Subject: Remote vehicle for handling suspect objects

We are the technical workshop of a bomb disposal service. We build equipment for our own teams and need five of these a year: a wheeled robot with a manipulator arm, so that nobody has to walk up to a suspect object.

The arm must hold 5 kg in its gripper 1.5 m ahead of the hull, on ground sloping up to 5°. It must pick up from the floor and from a shelf 1.5 m high, and take parcels and smooth pipes up to 90 mm across. The operator sees only what the vehicle shows him: the way ahead, the way behind, and the jaws at work.

It should drive at 0.6 m/s, turn on the spot on dry tarmac, climb a 15° ramp and clear 110 mm under the hull. Doorways limit it to 870 mm wide. Our van takes 2.2 m in length and 1.25 m in height, and its tail lift 220 kg.

Radio is forbidden near a device. Our console uses a 4 mm cable with four twisted pairs, and we need 100 m of it on board. It must never get under the wheels.

Our chargers are 24 V. A call-out lasts two hours, with twenty minutes of driving and half an hour of arm work. Two people must be able to change the batteries on site without lifting gear. Any battery space must be ventilated to EN 62485-2.

It works outdoors in rain and mud. If power fails or someone presses stop, wheels and arm must stay where they are.

Cost matters moderately: we may lose one to a blast, but a breakdown beside a device is worse. We have machine tools, welding, sheet metal work and printing in house, and outside firms for castings, mouldings, forgings, gears, plating, heat treatment and circuit boards.

---

**What the load does to a narrow vehicle**

Five kilograms far ahead of a vehicle under 870 mm wide makes tipping the first problem and arm torque the second. The wheels have two cases:

- Ramp of 15°: (166 + 5) kg × 9.81 × sin 15° = 434 N, or 44 Nm a side on a 205 mm wheel radius.
- Turning on the spot, friction 0.7: 0.7 × 171 × 9.81 × 0.52 / (2 × 0.682) = 448 N a side, or 92 Nm.

The turn sizes the drive. Each side gives 90 Nm rated and 120 Nm peak. A wheelbase as long as the 682 mm track would need all 120 Nm, so I keep it at 520 mm.

**Choices that settle the layout**

| Question | Chosen | Alternative, and why it loses |
|---|---|---|
| Steering | Four fixed wheels, skid steered | A steered axle cannot turn on the spot |
| Wheel drive | One motor a side, chains to both axles | Four hub motors: any one wheel may carry its side's whole torque, so two more 7.5 kg motors |
| Batteries | At the rear, 345 mm behind the hull's middle | In the middle they lose 35 kg × 0.345 m = 12 kg·m about the front tyres; the payload itself takes 5 × 1.92 = 9.6 |
| Shoulder and elbow | Screw actuators standing on the turret | A geared motor in the elbow: at 3 kg per 100 Nm, about 7 kg high up on the arm |
| Forearm motor | At the boom's tail, with a chain | At the nose its 3 kg adds 29 Nm to the elbow |
| Boom | Two channels closed to a box | Two open channels yield in torsion, as shown below |

**Arm lengths and torques**

The lower link is 650 mm, the boom 1,000 mm and the forearm with gripper about 825 mm. With link upright and boom level, the grip point is 1,800 mm ahead of the shoulder and 1,680 mm ahead of the hull. The link folds back 50° for transport.

Elbow moment at that reach, with estimated arm weights: payload 5 × 9.81 × 1.8 = 88 Nm, forearm 6 kg at 1.4 m = 82 Nm, boom 15 kg at 0.4 m = 59 Nm; together about 230 Nm. A 6,000 N actuator at its shortest lever of 62 mm gives 372 Nm. Because it stands on the turret, its push also holds up most of the moment at the shoulder. The shoulder actuator gives 6,000 × 0.087 = 522 Nm at its worst lever.

Forearm pitch needs 5 × 9.81 × 0.8 + 6 × 9.81 × 0.4 = 63 Nm against 100 Nm rated. At 150 Nm peak, the chain pulls 150 / 0.0386 = 3.9 kN; an 08B chain breaks at 17.8 kN.

**A slew that gives way before the boom does**

A worm gearmotor turns the arm ±90° through 20 and 80 teeth. Its clutch slips at 25 Nm, so a caught arm feels 25 × 80 / 20 = 100 Nm. Holding the loaded arm at full reach across a 5° slope takes about 24 kg·m × 9.81 × sin 5° = 21 Nm. The post runs in two 32009 taper bearings.

That clutch sets the boom's worst load. Folded, with the jaws 0.91 m from the slew axis and 0.75 m below the boom, 100 Nm gives 82 Nm of torsion. Two open 2 mm channels would see about 220 MPa in shear, where S235 yields at about 136. Five ties across the top, a 1.5 mm belly plate and two diaphragms close them to a box. With the jaws on the floor close to the hull, 0.42 m from the slew axis, torsion rises to about 194 Nm. A clutch set to 40 Nm would let it rise to 310 Nm, where I estimate stress near the yield of S235, with local peaks above it at the lap corners; 25 Nm brings both down to 25 / 40 = 0.63 of that.

**Gripper**

A screw of 2 mm lead moves a nut between the jaws. At 4.5 Nm and an assumed efficiency of 0.3, it pushes with 2π × 4.5 × 0.3 / 0.002 = 4.2 kN. Levers of 22 and 270 mm leave about 170 N at each rubber-lined pad. A smooth 5 kg pipe needs 49 / (2 × 0.4) = 61 N. Two thrust bearings keep the screw's force out of the gearhead.

**Wheels and axles**

With all weight on the front pair, each wheel carries 839 N, 76 mm outside the hull. The outer 6205 bearing then takes 839 × 93.5 / 43 = 1.8 kN, and skidding sideways adds up to 0.7 × 839 × 205 / 43 = 2.8 kN, against a static rating near 7.8 kN. A folded stay backs each housing, because the hull side is only 2 mm thick.

**Making five a year**

No tooling pays at this number, so shapes come from flat sheet, bar and tube.

| Pieces | Material | Process, and what it asks |
|---|---|---|
| Hull, lid, link, boom | Mild steel S235, mostly 1 to 4 mm; axle stays and floor ribs S355 | Laser, brake, saw, weld; pivots reamed in line after welding |
| Slew post, axles | Structural steel S355 | Turned and keyseated |
| Pivot pins, wrist and roll shafts | 42CrMo4 | Turned and ground |
| Pivot bushes, grip nut | Phosphor bronze | Turned |
| Slew gear and pinion | C45 | Turned and hobbed |
| Axle, slew and roll housings | Aluminium 6061-T6 | Turned; bearing seats on one axis |
| Gripper block, jaw pads, tail housing | Aluminium 6061-T6 | Milled; corners rounded for the cutter |
| Jaws | S355, 10 mm | Laser, then drilled, reamed and milled |
| Camera hoods, board covers | Aluminium 5052-H32 | Laser and brake |
| Chain shoe, idler rollers | Acetal | Milled, turned |

Motors, actuators, wheels, chains, bearings, cameras and switchgear are bought.

**Power, stop and cables**

Two 12 V 55 Ah blocks give 24 V, which suits your chargers; their current and end voltage must still be checked against the socket's 15 A fuse and the batteries. A call-out takes 2 × 24 A × 1/3 h for driving, 13 A × 1/2 h for the arm and 5.5 A × 2 h for logic and lamp: 33.5 Ah. The batteries stand in a locker that is gas-tight toward the hull's inside and opens to the rear. The standard asks 7.4 cm² each for inlet and outlet, in opposite walls or 2 m apart; two rows of slots in the door would lie only 0.22 m apart. So air comes in at the foot of the front wall, by 15 cm² of notches. A welded duct, gas-tight toward the hull, feeds them from 16 cm² of slots in the hull floor. The air runs through the 8 mm gap under the batteries (266 × 8 mm = 21 cm²), rises behind them beside the door's foam pads (162 × 16.5 mm = 27 cm²) and leaves by 10 cm² of slots at the top of the door.

The stop button and a lid switch cut the contactor and the wheel brakes' supply. Worms, screws and spring brakes then hold every driven axis.

Eight of the arm's leads run down the slew post's 28 mm bore; its other three cross the deck in loops. Two rack connectors part as the lid lifts. No radio is fitted: the console cable's four pairs reach the command board through an eight-way slip ring. The reel's cable leaves through an eye 942 mm behind it, beyond the rear tyres. The angle to either side is under 2°, so the coil lays itself.

**Assembly and service**

The hull gets its axles, motors, chains and boards. Lid and arm are built on trestles and lowered onto the hull, where the lid's two pins find their holes, and latched. The batteries go in last from the rear. Changing them means undoing four door nuts, a strap and the battery leads; each weighs 17.5 kg. Fuses lie under a hatch. Boards and wheel drives need the lid off, and so a hoist.

**Check against the brief**

| Target | Verdict |
|---|---|
| 5 kg at 1.5 m ahead | Met: 1.68 m, by torque |
| The same on a 5° slope | To be tested: tips at an estimated 12°; 7° remain usable after a 5° reserve |
| Floor to 1.5 m shelf | Met: with the link upright the wrist comes down to 0.35 m, with 0.8 m of forearm and jaws beyond it, and reaches 1.74 m |
| 90 mm objects | To be tested: the jaws open 100 mm at the tips, but only about 93 mm at the grip point |
| Views | Three cameras, the mast one panning ±170°; to be tried |
| 0.6 m/s | Met: 0.69 m/s |
| Turn on tarmac | To be tested: 92 Nm is just over the rating, within peak |
| 15° ramp | Met by torque, 44 of 90 Nm a side; with the arm as drawn it tips at an estimated 26° |
| 110 mm clearance | Met: 127 mm |
| 870 mm wide | Met: 782 mm |
| Van 2.2 × 1.25 m | Met, folded: 1.99 × 1.10 m |
| 220 kg | Met on the estimate of 166 kg; to be weighed |
| 100 m cable, clear of wheels | The length fits; clearance not met: the cable drops in line with the left rear tyre, and in reverse only the reel's winding keeps it away. A slack switch at the eye must stop the wheels in time, to be tested in reverse and in turns; how it feels the cable's pull, its lead into the hull and the stopping distance are still to be worked out |
| Two-hour call-out | To be tested: 33.5 of 55 Ah |
| Battery change | Met: 17.5 kg each, sliding out through the rear door |
| Ventilation | Met by area: inlet and outlet lie in opposite walls, and the smallest opening has 10 cm² where the standard asks 7.4. Mud must be rinsed out of the floor slots before charging. The standard's safety distance from gas to sparks is not shown: the charging socket sits about 0.11 m from the outlet slots, and must move if the sum asks for more |
| Holds at stop | To be tested: every driven axis locks itself or has a spring brake, but the wheel brakes' hold on the ramp is unproven |
| Rain and mud | To be tested |
| No breakdown beside a device | Not shown: a failed wheel motor stops its whole side. Which failures strand the vehicle, and how it is then fetched with its brakes on, must be worked out before release |
| Cost | Not costed |

Weak spots:

- With the link leaning 20° forward, the arm would reach further than asked, but the vehicle would tip at an estimated 7°. The shoulder actuator's limit switch is therefore set to stop the link upright, which keeps the 1.68 m. The joint itself can go on to those 20°, as the model shows, so the setting must be checked before use. A load pin, tilt sensor and angle sensors feed a load limit: the controller stops every move that lifts or reaches out when 5° remain, and still lets the arm set down or draw in. Its software is still to be written, and must be tested before use.
- The same software must keep the arm off lamp, reel and tyres.
- The boom has no reserve for a stiffer slew clutch: at 40 Nm it would be near yield. Slewing on a slope must be tried with the 25 Nm.

The model that follows lacks the slack switch. That switch, the load limit's software and the open question of breakdowns hold up its release.

design.py (build123d, millimetres) builds the pieces and their assembly, and ends with product, the parts list, where each made piece names the folder of its shop programs. Its other words: bodies: what moves as one, the first standing still; joins: how the copies of a body hold; joints: a tree, each at 0 in the pose drawn; loops: pins that close a linkage; couples: gears, screws, belts and cables; rolls: how it runs on the floor; cables: drawn only; order: each copy with the way it comes from, and how far; show: about six seconds of the product at work; along: threaded on before the wire is fixed; yearly: how many are made in a year; spec: the ratings, loads, sizes and flows of such a product; drives: what moves each axis; tools: tool points with their payload. Part 1 of 6:

FILE: design.py
"""Four-wheeled bomb disposal robot: skid-steered hull, five-axis arm, gripper, three cameras and a tether reel."""

import math
from functools import cache

from build123d import *


# Hull and lid
HULL_L, HULL_W, HULL_BOTTOM, HULL_TOP = 950, 530, 130, 413
NOSE_Z, NOSE_SLANT = 232, 28
SIDE_T, FLOOR_T, DECK_T = 2, 2, 1.5
HULL_INSIDE, FLOOR_TOP = HULL_W - 2 * SIDE_T, HULL_BOTTOM + FLOOR_T
ANGLE, ANGLE_T, GASKET_W, GASKET_T, GASKET_GAP = 30, 2, 16, 6, 4  # inner frame and foam lid seal
LID_SEAT, GUSSET, GUSSET_T, LID_PIN_IN = (60, 10), 50, 4, 15  # the lid stands on steel seats, and two pins locate it in corner gussets
LID_PIN_D, LID_PIN_L, LID_PIN_POINT, LID_PIN_PLAY = 12, 50, 16, 0.3
FLOOR_BUNG_X, FLOOR_BUNG_D = -150, 20
AXLE_STAY_W, AXLE_STAY_DEPTH, AXLE_STAY_T, AXLE_STAY_FOOT, FLOOR_RIB = 124, 20, 3, 144, (4, 20)
LID_L, LID_W, TUBE, TUBE_T = HULL_L - 2, HULL_W - 2, 30, 1.5
DECK_TOP = HULL_TOP + DECK_T
RIM_TOP = DECK_TOP + TUBE
RIB_X, EAR_TOP = (-180, 175), RIM_TOP - 3
SCUPPER_X, SCUPPER_W, SCUPPER_H = (-385, 0, 385), 20, 10
LIFT_EYE_D, LIFT_EYE_BORE, LIFT_EYE_T, LIFT_EYE_AT, LIFT_EYE_Y = 32, 18, 5, (26, 22), -42
LIFT_EYE_X = 345  # the front pair
BUMPER_H, BUMPER_T, BUMPER_Z = 16, 3, 243
HATCH_AT, HATCH_D, HATCH_OPENING, HATCH_PCD, HATCH_T = (-95, 40), 124, 92, 110, 4
HATCH_DOME_D, HATCH_DOME_H, HATCH_FLAT_D, COAMING_D, COAMING_H = 98, 10, 20, 110, 10
HATCH_SEAL_D, HATCH_SEAL_T, HATCH_RECESS = 103, 3, 2
LATCH_X, LATCH_Y, LATCH_Z, LATCH_W, LATCH_OUT, LATCH_T, EAR_T = 40, 195, 390, 26, 13, 10, 5
GUARD_X, GUARD_Z, GUARD_W, GUARD_T, GUARD_BEND_R = (-512, 122), 428, 12, 5, 8
GUARD_PATH = [(54, -85), (54, -33), (-26, 0), (275, 0), (342, -28), (342, -85)]
GUARD_LUG_W, GUARD_LUG_H, GUARD_LUG_T = 26, 26, 6
GUARD_LUGS = [(GUARD_PATH[0][0] + (GUARD_T + GUARD_LUG_W) / 2, -56), (GUARD_PATH[-1][0] - (GUARD_T + GUARD_LUG_W) / 2, -56)]
CORNER_AT, CORNER_L, CORNER_W, CORNER_H, CORNER_ABOVE = (442, 322), 60, 20, 40, 16
CORNER_SCREWS = [(-18, -15), (12, -15)]
CORNER_LOCK_X, ROD_D, ROD_L, ROD_TIP_X = 8, 14, 150, (565, 585)
ROD_COLLAR_X, ROD_COLLAR_D, ROD_COLLAR_W = 535, 25, 12  # DIN 705
POINTER_D, POINTER_L, POINTER_IN, POINTER_THREAD, BARB_L, BARB_W = 6, 112, 10, 20, 28, 30
VANE_L, VANE_H, VANE_T, VANE_LIP = 135, 215, 2, 24
PANEL_AT = [(-190, 335), (190, 335), (-190, 280)]  # y and z of stop button, isolator and charging socket
GLAND_AT = [(120, 205), (270, 200), (420, 200)]
CONDUIT_AT, CONDUIT_ON_BOX, CONDUIT_D, CONDUIT_NECK = (396, -195), (22, -12), 18, 24
JUNCTION_AT, JUNCTION_SIZE, JUNCTION_SCREWS = (258, -178), (90, 60, 50), [(-32, 0), (32, 0)]

# Wheels and their drive; axle sizes run outward from the hull's side
TYRE_D, TYRE_W, TREAD_PITCHES, RIM_D, RIM_W, WHEEL_OUT = 410, 100, 44, 203, 63, 76
WHEELBASE, DRIVE_X, AXLE_Z = 520, -23, TYRE_D / 2
STUD_PCD, HUB_D, HUB_OUT, HUB_T, HUB_PILOT, RIM_DISC_T = 100, 128, 59, 9, 30, 4
VALVE_R, VALVE_D, VALVE_L = 78.5, 6, 34
AXLE_BEARING, AXLE_BEARING_AT = (25, 52, 15), (-25, 18)  # 6205
SEAL_D, SEAL_W, HOUSING_D, HOUSING_FLANGE, HOUSING_PCD, HOUSING_CORD = 35, 7, 64, (110, 12), 90, 3.5
SPROCKET_AT, SPROCKET_L, KEY = -58, 28, (22, 8, 7)  # key DIN 6885
DRIVE_CHAIN, DRIVE_TEETH, DRIVE_LINKS = (12.7, 8.5, 7.75, 11.8), (15, 30), 64  # ISO 606 08B: pitch, roller, inner width, plate height
CHAIN_PIN = (4.45, 17)  # ISO 606 08B: diameter, and width over the rivet heads
DRIVE_RISE, DRIVE_Y, DRIVE_SHAFT_D, TOOTH_W = 27, 138, 25, 7.2
DRIVE_Z, DRIVE_CENTRES = AXLE_Z + DRIVE_RISE, math.hypot(WHEELBASE / 2, DRIVE_RISE)
CHAIN_AT = (SPROCKET_AT + SPROCKET_L - TOOTH_W / 2, SPROCKET_AT + TOOTH_W / 2)
BED, BED_BAR, FOOT_AT = (130, 136, 10), 20, (45, 56)  # each motor stands on two bars
FOOT_HOLES = [(end * FOOT_AT[0], side * FOOT_AT[1]) for end in (-1, 1) for side in (-1, 1)]
FOOT_SLIDE = 4  # slots share the slack between a motor's two chains
IDLER_X, IDLER_D, IDLER_W, IDLER_BORE, IDLER_TRAVEL, IDLER_PLATE_T = 115, 32, 16, 18, 42, 4  # a roller under each chain takes up 1.5 % of wear
IDLER_HEAD_D, IDLER_SPACER_T = 24, 5  # the bracket stands 4.5 clear of the rivet heads

# Supply and boards
BATTERY, BATTERY_X, BATTERY_Y, TERMINALS = (229, 138, 208), -345, 70, [(-85, 40), (85, 40)]  # 55 Ah block
BATTERY_PLAY, BATTERY_PAD, RUNNER, RUNNER_Y = 2, (110, 20, 3), (4, 8), 45  # foam pads fill the play that is left for blocks that are over size
BATTERY_Z = FLOOR_TOP + RUNNER[1]
LOCKER_T, LOCKER_TOP, LOCKER_DRAIN_X, LOCKER_DRAIN_D = 1, 378, -450, 10  # a locker, gas-tight toward the hull and open only to the rear and through the floor, keeps the batteries' hydrogen out of the hull
LOCKER_X, LOCKER_INSIDE = (FLOOR_T - HULL_L / 2, BATTERY_X + BATTERY[0] / 2 + BATTERY_PLAY), BATTERY[1] + 2 * (BATTERY_Y + BATTERY_PLAY)
DOORWAY_Z, DOOR_Z, DOOR_W, DOOR_T = (BATTERY_Z, LOCKER_TOP - 2), (136, 388), 326, 1.5
DOOR_STUDS, DOOR_STUD_L = [(y, z) for y in (-153, 153) for z in (170, 355)], 13
DOOR_PAD = (60, 40, 18)  # a foam buffer behind each battery
DOOR_SLOT, DOOR_SLOT_PITCH, DOOR_SLOTS, DOOR_SLOT_Z = (36, 5), 44, 6, 370  # 10 cm2 for the outlet, where EN 62485-2 asks 7.4
AIR_DUCT, AIR_SLOT, AIR_NOTCH = (30, 270, 20), (36, 8), (36, 7)  # the inlet: 16 cm2 of slots in the hull floor, and 15 of notches at the foot of the locker's front
AIR_Y = [DOOR_SLOT_PITCH * (k - (DOOR_SLOTS - 1) / 2) for k in range(DOOR_SLOTS)]
BULKHEAD_Y, BULKHEAD_Z, BULKHEAD_D, BULKHEAD_L = 60, 362, 16, 21  # sealed studs take plus and minus out of the locker
BULKHEAD_AT = [(-BULKHEAD_Y, BULKHEAD_Z), (BULKHEAD_Y, BULKHEAD_Z)]
STRAP_W, STRAP_H, STRAP_T, STRAP_PAD, STRAP_ROD_X, STRAP_ROD_L = 44, 12, 2, (12, 30, 8), -465, 230
STRAP_RUBBER, STRAP_SQUEEZE, STRAP_STOP = (210, 36, 6), 2, (20, 4)
STRAP_Z = BATTERY_Z + BATTERY[2] + STRAP_RUBBER[2] - STRAP_SQUEEZE
SHELF_X, SHELF_W, SHELF_Z, SHELF_T, SHELF_SCREW_Y = (-200, 222), 456, 330, 3, 219
BOXES = [Pos(-32, -108), Pos(-61, 150) * Rot(0, 0, -90), Pos(116, -108), Pos(116, 108)]  # right drive, left drive, command and arm boards
BOX_SIZE, BOX_FLANGE, BOX_SCREW_Y = (146, 176, 64), 14, 96
BOARD, BOARD_SHIFT, BOARD_LIFT = (100, 160, 1.6), 19, 7  # Eurocard
BOARD_HOLES = [(x, y) for x in (-45, 45) for y in (-75, 75)]
SHELF_SLOT, SHELF_SLOT_X, SHELF_PORT, SHELF_PORT_AT = (30, 140), -52, (40, 60), (-145, -160)
PLUG_H = 14
DRIVE_PLUGS = {"supply": (-38, -50), "motor": (-38, 15), "brake": (-34, 46), "signal": (-34, 60)}
POWER_FIRST, POWER_PITCH = (-24, -6), 21  # the four MOSFETs of a drive motor's bridge
POWER_PARTS = [(POWER_FIRST[0] + k * POWER_PITCH, POWER_FIRST[1]) for k in range(4)]
POWER_CASE, POWER_LEGS_AT, POWER_LEG_PITCH, POWER_PAD_T = (16, 21, 5), 19, 5.45, 0.25  # TO-247
ARM_CHANNELS = ["shoulder", "elbow", "slew", "tail", "roll", "grip", "pan"]
ARM_PLUGS = {"supply": (-26, -61), "signal": (-27, 74), "elbow limits": (-10, 74)} | {name: (-40, 17 * k - 42) for k, name in enumerate(ARM_CHANNELS)}
COMMAND_PLUGS = {name: (-32, 10 * k - 65) for k, name in enumerate([
    "supply", "stop", "contactor", "lamp", "right drive", "left drive", "arm", "slew encoder", "sensor trunk", "shoulder pot", "wrist pot", "nose camera", "belly camera", "tether", "reel"])}
FUSE_AT, FUSE_SCREWS, FUSE_STUDS = (HATCH_AT[0], HATCH_AT[1] + 19), [(-42, 0), (42, 0)], [(-22, 0), (22, 0)]  # every fuse lies under the hatch
FUSE_BLOCK_AT, FUSE_BLOCK, FUSE_BLOCK_SCREWS = (HATCH_AT[0], HATCH_AT[1] - 22), (72, 40, 16), [(-44, 0), (44, 0)]
FUSE_PITCH, FUSE_TERMINAL_Y, FUSE_TERMINAL_H = 14, 15, 22  # ISO 8820-3 blade fuses
FUSE_WAYS = {name: FUSE_PITCH * (k - 2) for k, name in enumerate(["logic", "right drive", "left drive", "arm", "charging"])}
CONTACTOR_AT, CONTACTOR_SCREWS = (-145, -70), [(0, -36), (0, 36)]
LID_SWITCH_AT, LID_SWITCH, LID_SWITCH_SCREWS = (15, 36), (30, 26, 62), [(0, -22), (0, 22)]
DOCK_AT, DOCK, DOCK_SCREWS = [(SHELF_X[1] - ANGLE / 2, y) for y in (-135, 135)], (28, 88), [(0, -52), (0, 52)]  # connectors that part as the lid lifts
DOCK_FLANGE, DOCK_SOCKET_H, DOCK_INSERT, STUD_FLANGE, STUD_L = (120, 6), 46, (22, 78, 11), (13, 1), 16

# Slew
SLEW_X, SLEW_RANGE, SLEW_STOP_R, SLEW_STOP_ANGLE = 325, (-90, 90), 74, 79
PAD_W, PAD_T, PAD_OPENING, BASE_D, BASE_T, BASE_PCD = 260, 4, 160, 230, 8, 200
BASE_SEAL_T = 0.5
BASE_Z, BASE_TOP = DECK_TOP + PAD_T, DECK_TOP + PAD_T + BASE_SEAL_T + BASE_T
SLEW_BEARING, SLEW_HOUSING_D, SLEW_HOUSING_L, SLEW_PILOT, SLEW_PCD = (45, 75, 20), 110, 70, 81, 96  # 32009
SLEW_FOOT_Z, SLEW_HEAD_Z = BASE_Z - SLEW_HOUSING_L, BASE_Z + BASE_T - 1
SLEW_MODULE, SLEW_TEETH, SLEW_BACKLASH, SLEW_FACE, GEAR_HUB_L, GEAR_BORE = 2, (20, 80), 0.1, 16, 15, 42
SLEW_CENTRES, GEAR_Z = SLEW_MODULE * sum(SLEW_TEETH) / 2, SLEW_FOOT_Z - GEAR_HUB_L - SLEW_FACE
SLEW_PLATE_T, SLEW_MOTOR_HOLES = 6, [(x, y) for x in (-25, 25) for y in (-25, 25)]
PINION_BORE, PINION_HUB_L, POST_BORE, POST_COLLAR, POST_SPIGOT = 14, 14, 28, 55, 50
SLEW_SEAL_W, SLEW_SEAL_Z, GEAR_HOLE_D = 8, SLEW_HEAD_Z + 2, 35
SLEW_GEARBOX, LIMITER_SPRINGS, LIMITER_NUT_H = (64, 64, 50), (34, 4), 6  # disc springs and a nut set the gearbox's slip clutch
POST_CABLES = {"grip": 6, "elbow": 6, "shoulder pot": 4, "belly camera": 6, "elbow limits": 4, "nose camera": 6, "wrist pot": 4, "shoulder": 6}  # the first in the middle, the rest round it
POST_CABLE_PCD = 18
TABLE_D, TABLE_Z, TABLE_T = 214, 441, 8

# Turret and lower link
SHOULDER_AT, ANCHOR_AT = (30, 515), (135, 560)  # ahead of the slew axis, above the floor
LUG_T, LUG_Y, LUG_FOOT = 5, (-71, -22, 27, 76), (-20, 65)
PIVOT_D, PIVOT_PLAY, SLEEVE_D, EYE_D, FLAT_L = 25, 0.06, 40, 16, 12  # H8/f7
BUSH_D, BUSH_L, BUSH_FLANGE, CLIP_PLAY = 32, 17, 1.6, 0.7
LINK_L, LINK_LEAN, SHOULDER_RANGE = 650, 46, (-50, 20)  # range from upright, forward positive; the actuator's limit switch is set to stop the link upright
CHEEK_W, CHEEK_L, CHEEK_T, CHEEK_Y, LINK_PIN_AT = 90, 460, 3, 90, 365
INNER_W, INNER_FROM, INNER_Y, CROSS_TUBE_D, CROSS_TUBE_T = 80, 320, 30, 30, 2
BACK_FROM, BACK_TO, BACK_T, BACK_WINDOW, BACK_WINDOW_X = 100, 430, 2, (130, 38), (190, 340)
SPINE_TO, SPINE_FRONT, SPINE_T, FOOT_PORT_Z = 560, -24, 1, 10  # a closed box between the inner plates takes the slew's torque, and holds the arm's leads
BACK_CLIP = (265, -58)
BACK_HOLES = [(BACK_CLIP[0], side * BACK_CLIP[1]) for side in (-1, 1)]  # a pair, so that the back fits either way up
BOSS_D, BOSS_L, BOSS_SPIGOT, POT_PCD = 58, 14, 44, 48
ACTUATOR_Y, ACTUATOR_TUBE_D, ACTUATOR_ROD_D = (-50, 0), 38, 24
ACTUATOR_TUBE_L, ACTUATOR_ROD_L = (265, 470), (230, 440)
ACTUATOR_CASE_W, ACTUATOR_COVER, ACTUATOR_COVER_AT = 46, (30, 30, 3), (80, -48)
ACTUATOR_COVER_SCREWS = [(-11, 0), (11, 0)]
LINK_CLIPS, CLIP_REACH, CLIP_W, LOOM = [(230, -38), (430, -38)], 12, 12, [(6, 7), (13, 4), (20, 7)]  # height and diameter of each cable in a clip

# Boom
BOOM_L, BOOM_TAIL, BOOM_H, BOOM_W, BOOM_T, BOOM_FLANGE, BOOM_RISE = 1000, 185, 96, 124, 2, 25, 4.3
ELBOW_RANGE = (35, 125)  # between the links
DOUBLER_D, DOUBLER_T = 84, 4
LIMIT_SWITCH, LIMIT_PLUNGER, LIMIT_TRIP, LIMIT_SCREWS, LIMIT_Y, LIMIT_REACH = (34, 16, 34), 10, 0.8, [(-12, 20), (12, 20)], 30, (95, 50)
ELBOW_BOSS_D, TAIL_TIE_X, FRONT_TIE_X, TIE_W, PLATE_W = 42, -162, 810, 40, 110
BOX_TIES, TIE_PITCH = 5, 120  # a row of ties, the belly plate and a diaphragm at each end close the channels to a box that takes the torsion
BELLY_X, BELLY_T, BELLY_RELIEFS, BELLY_RELIEF_D = (230, 950), 1.5, (390, 490, 770), 60
FORK_X, FORK_R = 305, 25  # the round end of the belly plate's fork, in which the elbow's actuator swings
DIAPHRAGM_ARMS, DIAPHRAGM_R = (56, 40), 10  # widths of its upright and level arms, and the radius between them
ELBOW_LOOP_R = 32  # of the leads round the elbow's sleeve
TRUNNION_AT, TRUNNION_L, TRUNNION_T, TRUNNION_FOOT, TRUNNION_SCREW, TRUNNION_Y = (120, 72), 90, 20, 15, 33, 48
LOAD_PIN_HEAD, LOAD_PIN_SCREW = (20, 22), [(0, -15)]  # the trunnion pin measures the load; a screw through its tag keeps it from turning
TAIL_X, TAIL_FRONT, TAIL_T, TAIL_FLOOR, TAIL_PCD, TAIL_PILOT = -100, 60, 25, 10, 76, 50
TAIL_RELIEFS, TAIL_SKIN = [(-164, 30, 44), (-38, 28, 80), (38, 30, 44)], 5  # place, length and width of the pockets that lighten the housing
TAIL_MOTOR_L, TAIL_END_PCD = 112, 62
TAIL_SCREWS = [(x, z) for x in (-172, 42) for z in (-32, 32)]
BOOM_CHAIN, BOOM_TEETH, BOOM_LINKS, BOOM_CHAIN_Y = DRIVE_CHAIN, (14, 19), 190, 40.5
SHOE_X, SHOE_L, SHOE_W, SHOE_SCREW, SHOE_Y = 280, 70, 24, 20, 45
CLAMP_AT, CLAMP_Y, CLAMP_W, CLAMP_BORE = [(915, 6), (480, 10), (220, 24)], 45, 9, 6  # cable clamps in the far channel
BOOM_CLIPS = [(370, -53), (845, -53)]
WRIST_BEARING, WRIST_BALL, WRIST_SHAFT_D = (17, 30, 10), (25, 14), 16.98  # ISO 12240 GE 17 on a g6 shaft; the ball's diameter and width
CUP_D, CUP_L, CUP_SPIGOT, CUP_BORE = 58, 12, 38, 26

# Forearm; sizes run from the wrist axis
FOREARM_DROOP, WRIST_RANGE = 65, (-90, 20)  # range from the boom's line, up positive
YOKE_HUB_D, YOKE_W, YOKE_T, YOKE_Y, YOKE_L, FLANGE_D, FLANGE_T = 32, 30, 5, 29, 195, 76, 8
FOREARM_TUBE_D, FOREARM_TUBE_T, TUBE_SEAT, TIE_PCD, TIE_D, TIE_L, TIE_THREAD = 50, 2, 2, 60, 5, 185, 14
COLLAR_AT, COLLAR_L, COLLAR_D, COLLAR_FLOOR, ROLL_MOTOR_PCD = 346, 18, 72, 6, 32
ROLL_AT, ROLL_L, ROLL_D, ROLL_PILOT = COLLAR_AT + COLLAR_L, 46, 52, 40
ROLL_BEARING = (17, 35, 10)  # 6003
FOREARM_BAND_AT = 275
NECK_D, NECK_PIN_AT, NECK_END, TANG = 22, 482, 500, (5, 6)

# Gripper; sizes run from the middle between the jaw pivots
GRIP_AT, GRIP_TILT = (530, 36), 7
JAW_PIVOT, JAW_L, JAW_T, JAW_PIN_D, JAW_SLEEVE_D, JAW_OPENING = 22, 295, 10, 10, 14, 100
JAW_GAP, JAW_END, GRIP_POINT = 15, 240, JAW_L - 25
PAD_FROM, PAD_BACK, PAD_SCREWS = 175, 27, [(195, 20), (235, 20)]
PAD_WIDE, PAD_FLOOR, PAD_POCKET, NOTCH, LINING_T, LINING_R = 50, 11, (110, 19), (16, 6), 3, 9  # rubber-lined faces with a notch for pipes: half its width, its depth
SLIDE_BLOCK, SLIDE_SLOT, NUT_TRUNNION_D = 14, (14.06, 15.2), 9.95
BLOCK_X, BLOCK_Z, BLOCK_W, GRIP_CHEEK_T = (-58, -24), (-60, 22), 36, 6
GRIP_CHEEK = [(-126, -18), (-62, -28), (0, -38), (45, -30), (45, 30), (0, 38), (-126, 26)]
GRIP_CHEEK_SCREWS, GRIP_COVER_SCREWS, GRIP_COVER_T = [(-32, 14), (-32, -15), (-45, -20)], [(-43, -13), (-43, 13)], 1.5
GRIP_MOTOR_HOLES = [(x, y) for x in (-13, 13) for y in (-13, 13)]
THRUST_BEARING, THRUST_AT, GRIP_SCREW_D, GRIP_LEAD = (10, 24, 9), -41, 10, 2  # 51100, for closing
BACK_BEARING, THRUST_CAP_T, GRIP_COLLAR_D = (15, 28, 9), 4, 22  # 51102, for opening
GRIP_MOTOR_AT = BLOCK_X[0] - THRUST_CAP_T
GRIP_SCREW_FROM = GRIP_MOTOR_AT + 1.5  # its end stands clear of the motor's shaft
STUD_BLOCK, STUD_BLOCK_AT, STUD_BLOCK_TURN, STUD_PITCH, STUD_POCKET = (72, 44, 16), (118, 26), 22, 10, (32, 32, 10)
STUD_BLOCK_SCREWS = [(92, JAW_PIVOT), (144, JAW_PIVOT)]

# Cameras, lamp and reel
CAMERA, CAMERA_HOLES, LENS_D, LENS_L = (52, 58, 58), [(0, -18), (0, 18)], 28, 20
HOOD_T, WINDOW_D = 1, 32
BELLY_BOX_X, BELLY_BOX_W, BELLY_BOX_SLANT, BELLY_CAMERA_X, BELLY_PORTS = (800, 972), 100, 58, 920, (575, 630, 720, 862)
BELLY_CAMERA_Y = (BELLY_BOX_W - CAMERA[2]) / 2 - HOOD_T  # it looks down at the jaws from the far wall of its hood
NOSE_BOX, NOSE_BOX_AT, NOSE_BOX_TILT, BRACKET_T, BRACKET_W = (80, 96), (85, 16), 23, 4, 24
MAST_Y, MAST_TOP, PLATFORM_X, PLATFORM_W, PLATFORM_T, STAY_D, STAY_FOOT = 70, 580, (-660, -430), 100, 3, 10, 430
PAN_X, PAN_SIZE, PAN_SCREWS = -525, (100, 86, 95), [(x, y) for x in (-35, 35) for y in (-30, 30)]
PEDESTAL_Z, PEDESTAL_L, PEDESTAL_SCREWS = 684, 58, [(0, 18), (-18, 0), (0, -18)]
REAR_BOX, REAR_BASE_T, REAR_CAMERA_X, REAR_PORT = (165, 140), 3, 34, (58, -52)
LAMP_POST_L, LAMP_TURN, LAMP_RISE, LAMP_D, LAMP_BAND = 90, -102, 42, 62, (14, 24)
REEL_AT, REEL_Y, REEL_W, COIL_D, DRUM_D = (222, 572), 295, 68, 236, 130
REEL_D, REEL_T, DRUM_T = 264, 2, 2  # the solid flanges stand 14 over the coil, which 100 m fill to four fifths
HAND_HOLE_D, HAND_HOLE_PCD, AXLE_SLOT = 36, 84, (24, 8)  # inside the drum
STAND_T, STAND_FOOT, STAND_R, STAND_WINDOW, SLIP_RING_D, SLIP_RING_PCD = 4, 130, 46, 40, 66, 57
REEL_GEARBOX, REEL_MOTOR_HOLES, REEL_COLLAR = (68, 68, 42), [(x, y) for x in (-27, 27) for y in (-27, 27)], (36, 10)
REEL_HUB_D, REEL_SHAFT_D, REEL_BORE = 32, 20, 12
TETHER_D, REEL_PORT_D, REEL_PORT_Z, SADDLE, SADDLE_AT, SADDLE_SCREWS = 4, 10, 10, (24, 26, 6), (0, HAND_HOLE_PCD / 2), [(0, -8), (0, 8)]  # the tether's way to the slip ring
GUIDE_X, GUIDE_Y, GUIDE_Z, GUIDE_D, GUIDE_T, GUIDE_ARM_X = (-730, -110), 292, 483, 25, 1, (-420, -200)
EYE_X, EYE_Y, EYE_HOLE, EYE_BORE = -720, REEL_Y + REEL_W / 2, 23, 10  # the coil lies within 2 degrees to either side of this eye, and so lays itself

# Standard parts
PITCH = {3: 0.5, 4: 0.7, 5: 0.8, 6: 1, 8: 1.25, 10: 1.5}
CLEAR = {3: 3.4, 4: 4.5, 5: 5.5, 6: 6.6, 8: 9, 10: 11}
CAP_HEAD = {3: (5.5, 2.5), 4: (7, 3), 5: (8.5, 4), 6: (10, 5), 8: (13, 6)}  # ISO 4762: head, key
HEXAGON = {4: 7, 5: 8, 6: 10, 8: 13, 10: 16, 16: 24, 20: 30, 22: 27}
LOCK_NUT = {5: (4.7, 6.2), 6: (5.2, 7), 10: (8.4, 11.4), 20: (18, 24)}  # with a nylon ring: hexagon, whole height
E_CLIP = {8: (16, 1), 12: (23, 1.3)}  # DIN 6799: outside, thickness
CLINCH = {3: (4.2, 6.3, 1.5), 4: (5.4, 7.9, 2), 5: (6.4, 8.7, 2), 6: (8.7, 11, 4)}  # shank, body, height
STANDOFF_D = 4.2
EDGE_BREAK = 0.3  # on the cut edges of panels and channels that lie open to the hand
WELD_PLAY, SEAT_FIT, CUP_FIT = 0.2, 0.01, 0.04  # seats are K7 for ball bearings, P7 for the cups of taper bearings
SENSOR_SLEEVE, BELLY_PORT_D, NOSE_PORT_D, REAR_PORT_D = (6, 10, 10), 24, 10, 16

BASE = (Align.CENTER, Align.CENTER, Align.MIN)
UNDER = (Align.CENTER, Align.CENTER, Align.MAX)
FLIP = Rot(180, 0, 0)


def sin(degrees):
    return math.sin(math.radians(degrees))


def cos(degrees):
    return math.cos(math.radians(degrees))


def tan(degrees):
    return math.tan(math.radians(degrees))


def polar(radius, degrees):
    return radius * cos(degrees), radius * sin(degrees)


def circle_of(diameter, count, first=0):
    return [polar(diameter / 2, first + 360 * k / count) for k in range(count)]


def shifted(spots, by):
    return [(x + by[0], y + by[1]) for x, y in spots]


def upright(y):
    """Stands a flat piece on edge, its underside at y and its thickness toward -y."""
    return Pos(0, y, 0) * Rot(90, 0, 0)


def outward(side, y):
    """A seat at y on the near (-1) or far (1) side, its z pointing outward."""
    return Pos(0, side * y, 0) * Rot(-90 * side, 0, 0)


def facing(at, way, x=None):
    return Plane(origin=at, x_dir=x, z_dir=way).location


def point(frame, x=0, y=0, z=0):
    return tuple((frame * Pos(x, y, z)).position)


def way(frame, x, y, z):
    return tuple((frame * Pos(x, y, z)).position - frame.position)


def on(frame, spots, z=0, turn=Rot()):
    return [frame * Pos(x, y, z) * turn for x, y in spots]


# The arm's frames: x runs along each link, y along its pivot
TURRET = Pos(SLEW_X, 0, 0)
LINK = TURRET * Pos(SHOULDER_AT[0], 0, SHOULDER_AT[1]) * Rot(0, -90 - LINK_LEAN, 0)
BOOM = Pos(point(LINK, LINK_L)) * Rot(0, -BOOM_RISE, 0)
WRIST = BOOM * Pos(BOOM_L, 0, 0)
FOREARM = Pos(point(WRIST)) * Rot(0, FOREARM_DROOP, 0)
GRIP_ON_FOREARM = Pos(GRIP_AT[0], 0, GRIP_AT[1]) * Rot(0, GRIP_TILT, 0)
GRIPPER = FOREARM * GRIP_ON_FOREARM
ROLL = FOREARM * Rot(0, 90, 0)
ANCHOR = TURRET * Pos(ANCHOR_AT[0], 0, ANCHOR_AT[1])
ROD_EYES = [point(LINK, LINK_PIN_AT, ACTUATOR_Y[0]), point(BOOM, TRUNNION_AT[0], ACTUATOR_Y[1], TRUNNION_AT[1])]
ACTUATORS = [ANCHOR * Pos(0, y, 0) * Rot(0, -math.degrees(math.atan2(z - ANCHOR_AT[1], x - SLEW_X - ANCHOR_AT[0])), 0) for x, y, z in ROD_EYES]
ACTUATOR_L = [math.dist(point(frame), eye) for frame, eye in zip(ACTUATORS, ROD_EYES)]
JAW_SWING = math.degrees(math.asin(JAW_OPENING / 2 / JAW_L))
GRIP_STROKE = JAW_PIVOT * tan(JAW_SWING)


# Sketches and features that several pieces share


def turned(outside, inside=(), edge=0.5):
    """Half section about z. Each side lists z, diameter, z, diameter ... z; every outer corner has a lead-in."""
    def steps(run):
        return [(run[k] / 2, run[k + side]) for k in range(1, len(run), 2) for side in (-1, 1)]

    corners = steps(outside) + (steps(inside)[::-1] if inside else [(0, outside[-1]), (0, outside[0])])
    outline = []
    for a, b, c in zip(corners[-1:] + corners, corners, corners[1:] + corners[:1]):
        a, b, c = Vector(a), Vector(b), Vector(c)
        size = min(edge, (a - b).length / 3, (c - b).length / 3)
        convex = b.X > 0 and (b - a).cross(c - b).Z > 0 and size >= 0.2
        outline += [b + (a - b).normalized() * size, b + (c - b).normalized() * size] if convex else [b]
    with BuildSketch(Plane.XZ) as section:
        Polygon(*outline, align=None)
    return section.sketch


def folded(path, thickness, inside_r, plane):
    """Section of a sheet or bar whose middle follows the path."""
    path = [Vector(p) for p in path]
    runs = [(b - a).normalized() for a, b in zip(path, path[1:])]
    sides = [Vector(-r.Y, r.X) for r in runs]
    mitres = [sides[0], *((a + b) / (1 + a.dot(b)) for a, b in zip(sides, sides[1:])), sides[-1]]
    turns = [a.cross(b).Z for a, b in zip(runs, runs[1:])]
    with BuildSketch(plane) as section:
        with BuildLine():
            for side in (1, -1):
                edge = [p + m * side * thickness / 2 for p, m in zip(path, mitres)]
                last = edge[0]
                for corner, before, after, turn in zip(edge[1:], runs, runs[1:], turns):
                    reach = (inside_r + thickness * (turn * side < 0)) * tan(before.get_angle(after) / 2)
                    Line(last, corner - before * reach)
                    last = corner + after * reach
                    TangentArc(corner - before * reach, last, tangent=before)
                Line(last, edge[-1])
            for k in (0, -1):
                Line(path[k] + mitres[k] * thickness / 2, path[k] - mitres[k] * thickness / 2)
        make_face()
    return section.sketch


def wrapped(circles):
    """Outline drawn taut round circles (x, y, radius), listed anticlockwise."""
    normals = [math.degrees(math.atan2(b[1] - a[1], b[0] - a[0]) - math.acos((a[2] - b[2]) / math.dist(a[:2], b[:2]))) for a, b in zip(circles, circles[1:] + circles[:1])]
    with BuildSketch() as outline:
        with BuildLine():
            for a, b, before, after in zip(circles, circles[1:] + circles[:1], normals[-1:] + normals, normals):
                if a[2]:
                    CenterArc(a[:2], a[2], before, (after - before) % 360)
                Line(Vector(a[:2]) + polar(a[2], after), Vector(b[:2]) + polar(b[2], after))
        make_face()
    return outline.sketch


def holes(diameter, spots, plane=Plane.XY, depth=None):
    """Holes through the piece, or so deep below the plane."""
    with Locations(*on(plane.location, spots)):
        if depth:
            Cylinder(diameter / 2, depth, align=UNDER, mode=Mode.SUBTRACT)
        else:
            Hole(diameter / 2)


def tapped(size, spots, plane, depth):
    """Blind threads, drilled three pitches deeper."""
    holes(size, spots, plane, depth)
    holes(size - PITCH[size], spots, plane, depth + 3 * PITCH[size])


def keyseat(radius, z):
    """Seat for the parallel key, on the +x side of a shaft."""
    with BuildSketch(Plane.YZ.offset(radius)) as seat:
        with Locations((0, z)):
            SlotOverall(KEY[0], KEY[1], rotation=90)
    return seat.sketch


def keyed_bore(bore, width, depth):
    with BuildSketch() as section:
        Circle(bore / 2)
        Rectangle(bore / 2 + depth, width, align=(Align.MIN, Align.CENTER))
    return section.sketch


def pitch_radius(chain, teeth):
    return chain[0] / 2 / sin(180 / teeth)


def sprocket_teeth(chain, teeth, first_gap, z):
    radius, seat = pitch_radius(chain, teeth), chain[1] / 2 + 0.1
    tip = radius + 0.3 * chain[1]
    flank = Vector(polar(seat, 125))
    with BuildSketch(Plane.XY.offset(z)) as wheel:
        Circle(tip)
        with PolarLocations(radius, teeth, first_gap):
            Circle(seat, mode=Mode.SUBTRACT)
            out = flank + Vector(polar(0.75 * chain[1], 35))
            Polygon((flank.X, -flank.Y), (out.X, -out.Y), out, flank, align=None, mode=Mode.SUBTRACT)
    return wheel.sketch


def gear_teeth(teeth):
    """Involute spur teeth of 20 degrees, one tooth on +x."""
    pitch = SLEW_MODULE * teeth / 2
    base, root, tip = pitch * cos(20), pitch - 1.25 * SLEW_MODULE, pitch + SLEW_MODULE

    def half(radius):
        roll = math.acos(min(base / radius, 1))
        return 90 / teeth + math.degrees(tan(20) - math.tan(roll) + roll - SLEW_BACKLASH / 2 / pitch) - 20

    flank = [max(base, root) + (tip - max(base, root)) * f for f in (0, 0.45, 1)]
    with BuildLine() as tooth:
        for side in (-1, 1):
            ThreePointArc(*(polar(r, side * half(r)) for r in flank))
            if base > root:
                Line(polar(root, side * half(base)), polar(base, side * half(base)))
        CenterArc((0, 0), tip, -half(tip), 2 * half(tip))
        CenterArc((0, 0), root, half(flank[0]), 360 / teeth - 2 * half(flank[0]))
    return Face(Wire([edge.rotate(Axis.Z, 360 * k / teeth) for k in range(teeth) for edge in tooth.edges()]))


def plate(length, width, thickness, corner=2, bores=()):
    """A rectangle about the origin with through holes (diameter, spots)."""
    with BuildPart() as piece:
        with BuildSketch():
            RectangleRounded(length, width, corner) if corner else Rectangle(length, width)
        extrude(amount=thickness)
        for diameter, spots in bores:
            holes(diameter, spots)
    return piece.part


def ring(bore, outside, width, edge=0.3):
    with BuildPart() as piece:
        revolve(turned([0, outside, width], [0, bore, width], edge))
    return piece.part


def sawn_tube(outside, wall, length):
    with BuildPart() as piece:
        with BuildSketch():
            Circle(outside / 2)
            Circle(outside / 2 - wall, mode=Mode.SUBTRACT)
        extrude(amount=length)
    return piece.part


def section_bar(length, square, mitred):
    """Square tube or angle along x; mitred ends grow shorter toward +y."""
    with BuildPart() as piece:
        with BuildSketch(Plane.YZ):
            if square:
                RectangleRounded(TUBE, TUBE, 1.5 * TUBE_T)
                RectangleRounded(TUBE - 2 * TUBE_T, TUBE - 2 * TUBE_T, 0.5 * TUBE_T, mode=Mode.SUBTRACT)
            else:
                Polygon((0, 0), (ANGLE, 0), (ANGLE, ANGLE_T), (ANGLE_T, ANGLE_T), (ANGLE_T, ANGLE), (0, ANGLE), align=None)
        extrude(amount=length / 2 + mitred * TUBE, both=True)
        for end in (-1, 1) * mitred:
            split(bisect_by=Plane((end * length / 2, 0, 0), z_dir=(-end, -1, 0)))
    return piece.part


def pan(length, width, depth, thickness):
    """A sheet with four sides folded up, open at z = depth."""
    with BuildPart() as piece:
        for plane, across, along in ((Plane.XZ, length, width), (Plane.YZ, width, length)):
            half = (across - thickness) / 2
            extrude(folded([(-half, depth), (-half, thickness / 2), (half, thickness / 2), (half, depth)], thickness, thickness, plane), along / 2 - 2 * thickness, both=True)
    return piece.part


# Hull

NOSE_FOOT_X = HULL_L / 2 - (NOSE_Z - HULL_BOTTOM) / tan(NOSE_SLANT)
AXLES_XZ = [(DRIVE_X + end * WHEELBASE / 2, AXLE_Z) for end in (-1, 1)]
GUARD_SCREWS = [spot for x in GUARD_X for spot in shifted(GUARD_LUGS, (x, GUARD_Z))]
BEARER_X = (SHELF_X[0] + ANGLE / 2, SHELF_X[1] - ANGLE / 2)
SHELF_SCREWS = [(x, side * SHELF_SCREW_Y) for x in BEARER_X for side in (-1, 1)]
DOCK_SPOTS = [spot for dock in DOCK_AT for spot in shifted(DOCK_SCREWS, dock)]


def make_hull_side():
    with BuildPart() as side:
        with BuildSketch() as outline:
            Polygon((-HULL_L / 2, HULL_TOP), (-HULL_L / 2, HULL_BOTTOM), (NOSE_FOOT_X, HULL_BOTTOM), (HULL_L / 2, NOSE_Z), (HULL_L / 2, HULL_TOP), align=None)
            fillet(outline.vertices().sort_by(Axis.Y)[:3], 2 * FLOOR_T)
        extrude(amount=SIDE_T)
        holes(HOUSING_D + 0.3, AXLES_XZ)
        holes(CLEAR[8], [spot for axle in AXLES_XZ for spot in shifted(circle_of(HOUSING_PCD, 4, 45), axle)])
        holes(CLEAR[6], GUARD_SCREWS + shifted(CORNER_SCREWS, CORNER_AT))
    return side.part


def make_hull_floor():
    """Rear wall, bottom, slant and front wall in one sheet."""
    mid, end = FLOOR_T / 2, (HULL_L - FLOOR_T) / 2
    path = [(-end, HULL_TOP), (-end, HULL_BOTTOM + mid), (NOSE_FOOT_X - mid * tan(NOSE_SLANT / 2), HULL_BOTTOM + mid), (end, NOSE_Z + mid * tan(45 - NOSE_SLANT / 2)), (end, HULL_TOP)]
    with BuildPart() as floor:
        extrude(folded(path, FLOOR_T, FLOOR_T, Plane.XZ), HULL_INSIDE / 2, both=True)
        holes(22.5, PANEL_AT, Plane.YZ.offset(FLOOR_T - HULL_L / 2), FLOOR_T)  # IEC 60947-5-1 panel holes
        with BuildSketch(Plane.YZ.offset(-HULL_L / 2)):
            with Locations((0, sum(DOORWAY_Z) / 2)):
                RectangleRounded(LOCKER_INSIDE, DOORWAY_Z[1] - DOORWAY_Z[0], 3)
        extrude(amount=FLOOR_T, mode=Mode.SUBTRACT)
        with BuildSketch(Plane.XY.offset(HULL_BOTTOM)):
            with Locations(*[(LOCKER_X[1] + LOCKER_T + AIR_DUCT[0] / 2, y) for y in AIR_Y]):
                SlotOverall(*AIR_SLOT, rotation=90)
        extrude(amount=FLOOR_T, mode=Mode.SUBTRACT)
        holes(FLOOR_BUNG_D, [(FLOOR_BUNG_X, 0)], Plane.XY.offset(FLOOR_TOP), FLOOR_T)
        holes(LOCKER_DRAIN_D, [(LOCKER_DRAIN_X, -BATTERY_Y), (LOCKER_DRAIN_X, BATTERY_Y)], Plane.XY.offset(FLOOR_TOP), FLOOR_T)
    return floor.part


def make_long_angle():
    return section_bar(HULL_L - 2 * FLOOR_T, False, True)


def make_short_angle():
    return section_bar(HULL_INSIDE, False, True)


def make_shelf_bearer():
    with BuildPart() as bearer:
        add(section_bar(HULL_INSIDE, False, False))
        holes(CLINCH[4][0], [(y, ANGLE / 2) for _, y in SHELF_SCREWS[:2] + DOCK_SPOTS])
    return bearer.part


def make_lid_seat():
    return plate(*LID_SEAT, GASKET_GAP, 0)


def make_corner_gusset():
    with BuildPart() as gusset:
        with BuildSketch():
            Polygon((0, 0), (GUSSET - 3, 0), (GUSSET - 3, 3), (3, GUSSET - 3), (0, GUSSET - 3), align=None)
        extrude(amount=GUSSET_T)
        holes(LID_PIN_D + LID_PIN_PLAY, [(LID_PIN_IN, LID_PIN_IN)])
    return gusset.part


def make_bumper():
    return plate(HULL_W, BUMPER_H, BUMPER_T, 0)


def axle_stay(top):
    """A channel on the hull's side that takes a wheel's overhang and the chain's pull; the axle is at the origin, y is up. Its bore holds the housing's O-ring."""
    t, half = AXLE_STAY_T, (AXLE_STAY_W - AXLE_STAY_T) / 2
    path = [(-half, AXLE_STAY_DEPTH), (-half, t / 2), (half, t / 2), (half, AXLE_STAY_DEPTH)]
    window = (HOUSING_FLANGE[0] / 2 + 12, top - AXLE_Z - 12)
    with BuildPart() as stay:
        extrude(folded(path, t, t, Plane.XZ.offset(AXLE_Z - AXLE_STAY_FOOT)), top - AXLE_STAY_FOOT, dir=(0, 1, 0))
        holes(HOUSING_D + 2 * HOUSING_CORD + 1, [(0, 0)])
        holes(CLEAR[8] + 1, circle_of(HOUSING_PCD, 4, 45))
        with Locations((0, sum(window) / 2)):
            add(plate(AXLE_STAY_W - 44, window[1] - window[0], t, 6), mode=Mode.SUBTRACT)
    return stay.part


def make_front_axle_stay():
    return axle_stay(SHELF_Z - ANGLE)


def make_rear_axle_stay():
    return axle_stay(HULL_TOP - GASKET_GAP - ANGLE)


def make_floor_rib():
    return plate(HULL_INSIDE, *FLOOR_RIB, 0)


def make_motor_bed():
    return plate(BED[0], BED_BAR, BED[2], 0, [(8, [(-FOOT_AT[0], 0), (FOOT_AT[0], 0)])])


CHAIN_SLOPE = math.degrees(math.atan2(DRIVE_RISE, WHEELBASE / 2))
DRIVE_RADII = [pitch_radius(DRIVE_CHAIN, teeth) for teeth in DRIVE_TEETH]
STRAND_SLOPE = CHAIN_SLOPE + math.degrees(math.asin((DRIVE_RADII[1] - DRIVE_RADII[0]) / DRIVE_CENTRES))
IDLER_Z = DRIVE_Z - IDLER_X * tan(STRAND_SLOPE) - (DRIVE_RADII[0] + (DRIVE_CHAIN[3] + IDLER_D) / 2) / cos(STRAND_SLOPE)


def make_idler_bracket():
    """Stands on the floor against a rib; the roller starts at the foot of the slot."""
    rib, low = BED[0] / 2 + FLOOR_RIB[0] - IDLER_X, math.floor(IDLER_Z - FLOOR_TOP) - 1
    with BuildPart() as bracket:
        extrude(wrapped([(rib, 0, 0), (20, 0, 0), (0, low + IDLER_TRAVEL, 15), (rib, FLOOR_RIB[1], 0)]), IDLER_PLATE_T)
        with BuildSketch():
            with Locations((0, low + IDLER_TRAVEL / 2)):
                SlotCenterToCenter(IDLER_TRAVEL, CLEAR[10], rotation=90)
        extrude(amount=IDLER_PLATE_T, mode=Mode.SUBTRACT)
    return bracket.part


def make_idler_stub():
    """Its bolt clamps it to the bracket, and the roller runs free under its head."""
    with BuildPart() as stub:
        revolve(turned([0, IDLER_BORE - 0.1, IDLER_W + 0.5, IDLER_HEAD_D, IDLER_W + 3.5]))
        Hole(5)
    return stub.part


def make_idler_roller():
    return ring(IDLER_BORE, IDLER_D, IDLER_W, 0.5)


def make_idler_spacer():
    return ring(10.5, IDLER_HEAD_D, IDLER_SPACER_T)


def make_locker_shell():
    """Roof and front; notches at its foot let the air in under the batteries."""
    t, top, front = LOCKER_T, LOCKER_TOP - LOCKER_T / 2, LOCKER_X[1] + LOCKER_T / 2
    with BuildPart() as shell:
        extrude(folded([(LOCKER_X[0], top), (front, top), (front, FLOOR_TOP)], t, t, Plane.XZ), LOCKER_INSIDE / 2, both=True)
        holes(BULKHEAD_D + 0.2, BULKHEAD_AT, Plane.YZ.offset(LOCKER_X[1] + t), t)
        with Locations(*[(LOCKER_X[1] + t / 2, y, FLOOR_TOP) for y in AIR_Y]):
            Box(2 * t, AIR_NOTCH[0], 2 * AIR_NOTCH[1], mode=Mode.SUBTRACT)
    return shell.part


def make_locker_side():
    """Its corners follow the bends of floor and shell; y is the height above the ground."""
    rear, front = LOCKER_X[0], LOCKER_X[1] + LOCKER_T
    with BuildPart() as side:
        with BuildSketch() as outline:
            Polygon((rear, FLOOR_TOP), (front, FLOOR_TOP), (front, LOCKER_TOP), (rear, LOCKER_TOP), align=None)
            fillet(outline.vertices().sort_by(Axis((0, 0, 0), (1, 1, 0)))[::3], FLOOR_T)
        extrude(amount=LOCKER_T)
    return side.part


def make_locker_door():
    """Air and gas leave by the slots at its top; y is the height above the ground."""
    with BuildPart() as door:
        with BuildSketch():
            with Locations((0, sum(DOOR_Z) / 2)):
                RectangleRounded(DOOR_W, DOOR_Z[1] - DOOR_Z[0], 8)
            with Locations((0, DOOR_SLOT_Z)), GridLocations(DOOR_SLOT_PITCH, 0, DOOR_SLOTS, 1):
                SlotOverall(*DOOR_SLOT, mode=Mode.SUBTRACT)
        extrude(amount=DOOR_T)
        holes(CLEAR[6], DOOR_STUDS)
    return door.part


def make_air_duct():
    """Leads air from the floor's slots to the locker's notches. Open below and behind; its corners and edges are welded gas-tight."""
    length, width, height = AIR_DUCT
    with BuildPart() as duct:
        add(pan(2 * length, width, height, LOCKER_T))
        split(bisect_by=Plane((0, 0, 0), z_dir=(1, 0, 0)))
    return duct.part


def make_door_pad():
    return plate(*DOOR_PAD, 3)


def make_battery_runner():
    return plate(BATTERY[0], *RUNNER, 0)


def make_battery_pad():
    return plate(*BATTERY_PAD, 1)


def make_strap_pad():
    return plate(*STRAP_PAD, 2, [(6, [(0, 0)])])


def make_battery_strap():
    """A channel along the seam of the batteries. Its front end slips under a stop, and a rod in the slot at x = 0 draws the other down."""
    half, fork = (STRAP_W - STRAP_T) / 2, STRAP_ROD_X - LOCKER_X[0]
    with BuildPart() as strap:
        extrude(folded([(-half, STRAP_H), (-half, STRAP_T / 2), (half, STRAP_T / 2), (half, STRAP_H)], STRAP_T, STRAP_T, Plane.YZ.offset(-fork)), LOCKER_X[1] - LOCKER_X[0] - 1, dir=(1, 0, 0))
        with BuildSketch():
            with Locations((-fork / 2, 0)):
                SlotCenterToCenter(fork, CLEAR[6])
        extrude(amount=STRAP_T, mode=Mode.SUBTRACT)
    return strap.part


def make_strap_stop():
    """Welded in the corner of the locker's roof and front; its slope leads the strap in."""
    length, high = STRAP_STOP[0], LOCKER_TOP - LOCKER_T - STRAP_Z - STRAP_T
    with BuildPart() as stop:
        with BuildSketch():
            Polygon((0, 0), (0, high - 2 * LOCKER_T), (-2 * LOCKER_T, high), (-2 * length, high), (-length, 4), (-length / 2, 0), align=None)
        extrude(amount=STRAP_STOP[1])
    return stop.part


def make_strap_rubber():
    return plate(*STRAP_RUBBER, 2)

def latch_lug(reach, thickness, bore):
    with BuildPart() as lug:
        extrude(wrapped([(-reach, -LATCH_W / 2, 0), (0, 0, LATCH_W / 2), (-reach, LATCH_W / 2, 0)]), thickness)
        holes(bore, [(0, 0)])
    return lug.part


def make_latch_block():
    return latch_lug(LATCH_OUT, LATCH_T, 8)


def make_latch_ear():
    return latch_lug(LATCH_OUT + (HULL_W - LID_W) / 2, EAR_T, CLEAR[10])


def make_mudguard():
    with BuildPart() as guard:
        extrude(folded(GUARD_PATH, GUARD_T, GUARD_BEND_R - GUARD_T / 2, Plane.XY), GUARD_W / 2, both=True)
    return guard.part


def make_guard_lug():
    return plate(GUARD_LUG_W, GUARD_LUG_H, GUARD_LUG_T, 1, [(6, [(0, 0)])])


def make_corner_block():
    """The rod lies on x; the block fits either side of the hull."""
    with BuildPart() as block:
        with Locations((0, 0, CORNER_ABOVE)):
            Box(CORNER_L, CORNER_W, CORNER_H, align=UNDER)
        holes(ROD_D + 0.1, [(0, 0)], Plane.YZ)
        holes(6, CORNER_SCREWS, Plane.XZ)
        holes(6, [(CORNER_LOCK_X, 0)], Plane.XY.offset(CORNER_ABOVE), CORNER_ABOVE)
    return block.part


def make_corner_rod():
    with BuildPart() as rod:
        revolve(turned([-ROD_L, ROD_D, 0], edge=1))
        tapped(6, [(0, 0)], Plane.XY, 14)
    return rod.part


def make_pointer():
    with BuildPart() as pointer:
        Cylinder(POINTER_D / 2, POINTER_L, align=BASE)
    return pointer.part


def make_pointer_barb():
    half, back = POINTER_D / 2, 12 - BARB_L
    with BuildPart() as barb:
        with BuildSketch():
            Polygon((12, -2.5), (12, 2.5), (back, BARB_W / 2), (back - 2, BARB_W / 2 - 4), (0, half), (0, -half), (back - 2, 4 - BARB_W / 2), (back, -BARB_W / 2), align=None)
        extrude(amount=3)
    return barb.part


def make_upright_plate():
    mid, half = VANE_T / 2, VANE_LIP / 2
    with BuildPart() as vane:
        extrude(folded([(mid, half), (mid, mid - half), (VANE_L, mid - half)], VANE_T, VANE_T, Plane.XY), VANE_H / 2, both=True)
        holes(CLEAR[6], [(0, 0)], Plane.YZ)
    return vane.part


# Lid

PAD_X = (RIB_X[1] + TUBE / 2, LID_L / 2 - TUBE)
BASE_SCREWS = circle_of(BASE_PCD, 8, 22.5)
HATCH_SCREWS = circle_of(HATCH_PCD, 3, 60)
LID_PINS = [(end * (HULL_L / 2 - FLOOR_T - ANGLE - LID_PIN_IN), -end * (HULL_INSIDE / 2 - ANGLE - LID_PIN_IN)) for end in (-1, 1)]
MAST_X = TUBE / 2 - LID_L / 2
STAY_RISE = MAST_TOP - STAY_FOOT
STAY_L = STAY_RISE / sin(45)


def make_deck():
    return plate(LID_L, LID_W, DECK_T, 1, [
        (PAD_OPENING, [(SLEW_X, 0)]), (CLEAR[10], shifted(BASE_SCREWS, (SLEW_X, 0))),
        (HATCH_OPENING, [HATCH_AT]),
        (16.2, GLAND_AT), (20.2, [CONDUIT_AT]), (LID_PIN_D + 4, LID_PINS), (CLEAR[5], shifted(JUNCTION_SCREWS, JUNCTION_AT))])


def make_long_tube():
    with BuildPart() as tube:
        add(section_bar(LID_L - TUBE, True, True))
        with Locations(*[(x, 0, -TUBE / 2) for x in SCUPPER_X]):
            Box(SCUPPER_W + WELD_PLAY, TUBE, SCUPPER_H, align=BASE, mode=Mode.SUBTRACT)
    return tube.part


def make_scupper():
    """An arch in a notch of the frame tube, which it keeps shut; the deck itself is its floor, so that a bay drains dry."""
    half, top = (SCUPPER_W - TUBE_T) / 2, SCUPPER_H - TUBE_T / 2
    with BuildPart() as scupper:
        extrude(folded([(-half, 0), (-half, top), (half, top), (half, 0)], TUBE_T, TUBE_T, Plane.XZ), TUBE / 2, both=True)
    return scupper.part


def make_short_tube():
    return section_bar(LID_W - TUBE, True, True)


def make_deck_rib():
    return section_bar(LID_W - 2 * TUBE, True, False)


def make_lifting_eye():
    """Welded in the corner between deck and tube."""
    out, high = LIFT_EYE_AT
    with BuildPart() as eye:
        extrude(wrapped([(0, 0, 0), (out + 4, 0, 0), (out, high, LIFT_EYE_D / 2), (0, TUBE - 3, 0)]), LIFT_EYE_T)
        holes(LIFT_EYE_BORE, [LIFT_EYE_AT])
    return eye.part


def make_lid_pin():
    """Welded with the lid in place. It finds its gusset before the ears reach the latch bolts or the connectors meet."""
    r, tip = LID_PIN_D / 2, -LID_PIN_L
    with BuildPart() as pin:
        with BuildSketch(Plane.XZ):
            Polygon((0, tip), (1.5, tip), (r, tip + LID_PIN_POINT), (r, 0), (r + 4, 0), (r + 4, 2.5), (r + 3.5, 3), (0, 3), align=None)
        revolve()
    return pin.part


def make_arm_pad():
    with BuildPart() as pad:
        with BuildSketch():
            with Locations((sum(PAD_X) / 2 - SLEW_X, 0)):
                RectangleRounded(PAD_X[1] - PAD_X[0], PAD_W, 5)
        extrude(amount=PAD_T)
        holes(PAD_OPENING, [(0, 0)])
        holes(CLEAR[10], BASE_SCREWS)
    return pad.part


def make_gasket():
    length, width = (inside - 2 * LID_SEAT[1] - 4 for inside in (HULL_L - 2 * FLOOR_T, HULL_INSIDE))
    with BuildPart() as gasket:
        with BuildSketch():
            RectangleRounded(length, width, 3)
            RectangleRounded(length - 2 * GASKET_W, width - 2 * GASKET_W, 3, mode=Mode.SUBTRACT)
        extrude(amount=GASKET_T)
    return gasket.part


def make_coaming():
    """Lifts the hatch and its seal out of the wet; the deck closes its threads from below."""
    with BuildPart() as coaming:
        with BuildSketch() as outline:
            Circle(COAMING_D / 2)
            with Locations(*HATCH_SCREWS):
                Circle((HATCH_D - HATCH_PCD) / 2)
            fillet(outline.vertices().filter_by(lambda v: abs(Vector(v).length - COAMING_D / 2) < 0.01 and min(math.dist((v.X, v.Y), spot) for spot in HATCH_SCREWS) < 10), 4)
        extrude(amount=COAMING_H)
        holes(HATCH_OPENING, [(0, 0)])
        holes(4, HATCH_SCREWS)
    return coaming.part


def make_hatch():
    """A dome over the fuses; its rim seats on the coaming round the seal."""
    rim, top, flat = HATCH_D / 2, HATCH_T + HATCH_DOME_H, HATCH_FLAT_D / 2
    with BuildPart() as hatch:
        with BuildSketch(Plane.XZ):
            with BuildLine():
                Polyline((flat, top), (0, top), (0, 0), (rim, 0), (rim, HATCH_T - 0.5), (rim - 0.5, HATCH_T), (HATCH_DOME_D / 2, HATCH_T))
                TangentArc((flat, top), (HATCH_DOME_D / 2, HATCH_T), tangent=(1, 0))
            make_face()
        revolve()
        holes(HATCH_SEAL_D, [(0, 0)], Plane(FLIP), HATCH_RECESS)
        holes(CLEAR[4], HATCH_SCREWS)
    return hatch.part


def make_hatch_seal():
    return sawn_tube(HATCH_SEAL_D - 0.4, (HATCH_SEAL_D - 0.4 - HATCH_OPENING) / 2, HATCH_SEAL_T)


def make_mast():
    return section_bar(MAST_TOP - RIM_TOP, True, False)


def make_mast_stay():
    with BuildPart() as stay:
        Cylinder(STAY_D / 2, STAY_L + 2 * STAY_D, rotation=(0, 90, 0))
        for end in (-1, 1):
            split(bisect_by=Plane((end * STAY_L / 2, 0, 0), z_dir=(-end, -1, 0)))
    return stay.part


def make_platform():
    middle = sum(PLATFORM_X) / 2
    return plate(PLATFORM_X[1] - PLATFORM_X[0], PLATFORM_W, PLATFORM_T, 10, [(CLEAR[6], shifted(PAN_SCREWS, (PAN_X - middle, 0))), (5, [(MAST_X - middle, 0)])])


def make_lamp_post():
    with BuildPart() as post:
        revolve(turned([0, 16, LAMP_POST_L]))
        tapped(8, [(0, 0)], Plane.XY.offset(LAMP_POST_L), 16)
    return post.part


# Tether reel; z runs outward from its near face

REEL_MOTOR_AT = -1 - REEL_COLLAR[1] - REEL_GEARBOX[2]
REEL_STAND_AT, REEL_SCREW_AT = REEL_MOTOR_AT - STAND_T, -1 - REEL_COLLAR[1] / 2


def make_reel_stand():
    foot = RIM_TOP - REEL_AT[1]
    with BuildPart() as stand:
        extrude(wrapped([(-STAND_FOOT / 2, foot, 0), (STAND_FOOT / 2, foot, 0), (0, 0, STAND_R)]), STAND_T)
        holes(REEL_SHAFT_D + 2, [(0, 0)])
        holes(STAND_WINDOW, [(0, (foot - REEL_GEARBOX[1] / 2) / 2)])
        holes(CLEAR[5], REEL_MOTOR_HOLES)
        holes(CLEAR[4], circle_of(SLIP_RING_PCD, 2))
    return stand.part


def make_reel_axle():
    """A flat takes the set screw of the gear motor's hollow shaft, and a slot inside the drum lets the tether into the bore."""
    ends = REEL_STAND_AT + 1, REEL_W + 3
    with BuildPart() as axle:
        revolve(turned([ends[0], REEL_SHAFT_D - 0.04, -1, REEL_HUB_D, ends[1]], [ends[0], REEL_BORE, ends[1]], 1))
        with Locations((REEL_SHAFT_D / 2 - 0.5, 0, REEL_SCREW_AT)):
            Box(2, REEL_SHAFT_D, 8, align=(Align.MIN, Align.CENTER, Align.CENTER), mode=Mode.SUBTRACT)
        with BuildSketch(Plane.YZ):
            with Locations((0, REEL_W / 2)):
                SlotOverall(*AXLE_SLOT, rotation=90)
        extrude(amount=REEL_HUB_D / 2, mode=Mode.SUBTRACT)
    return axle.part


def make_reel_flange():
    """Closed over the whole depth of the coil. The outer one is turned so that a hand hole faces the tether's clamp."""
    with BuildPart() as flange:
        Cylinder(REEL_D / 2, REEL_T, align=BASE)
        holes(REEL_HUB_D + WELD_PLAY, [(0, 0)])
        holes(HAND_HOLE_D, circle_of(HAND_HOLE_PCD, 3, 30))
        holes(CLINCH[4][0], shifted(SADDLE_SCREWS, SADDLE_AT))
    return flange.part


DRUM_PORT = Pos(-DRUM_D / 2, 0, REEL_PORT_Z) * Rot(0, 90, 0)
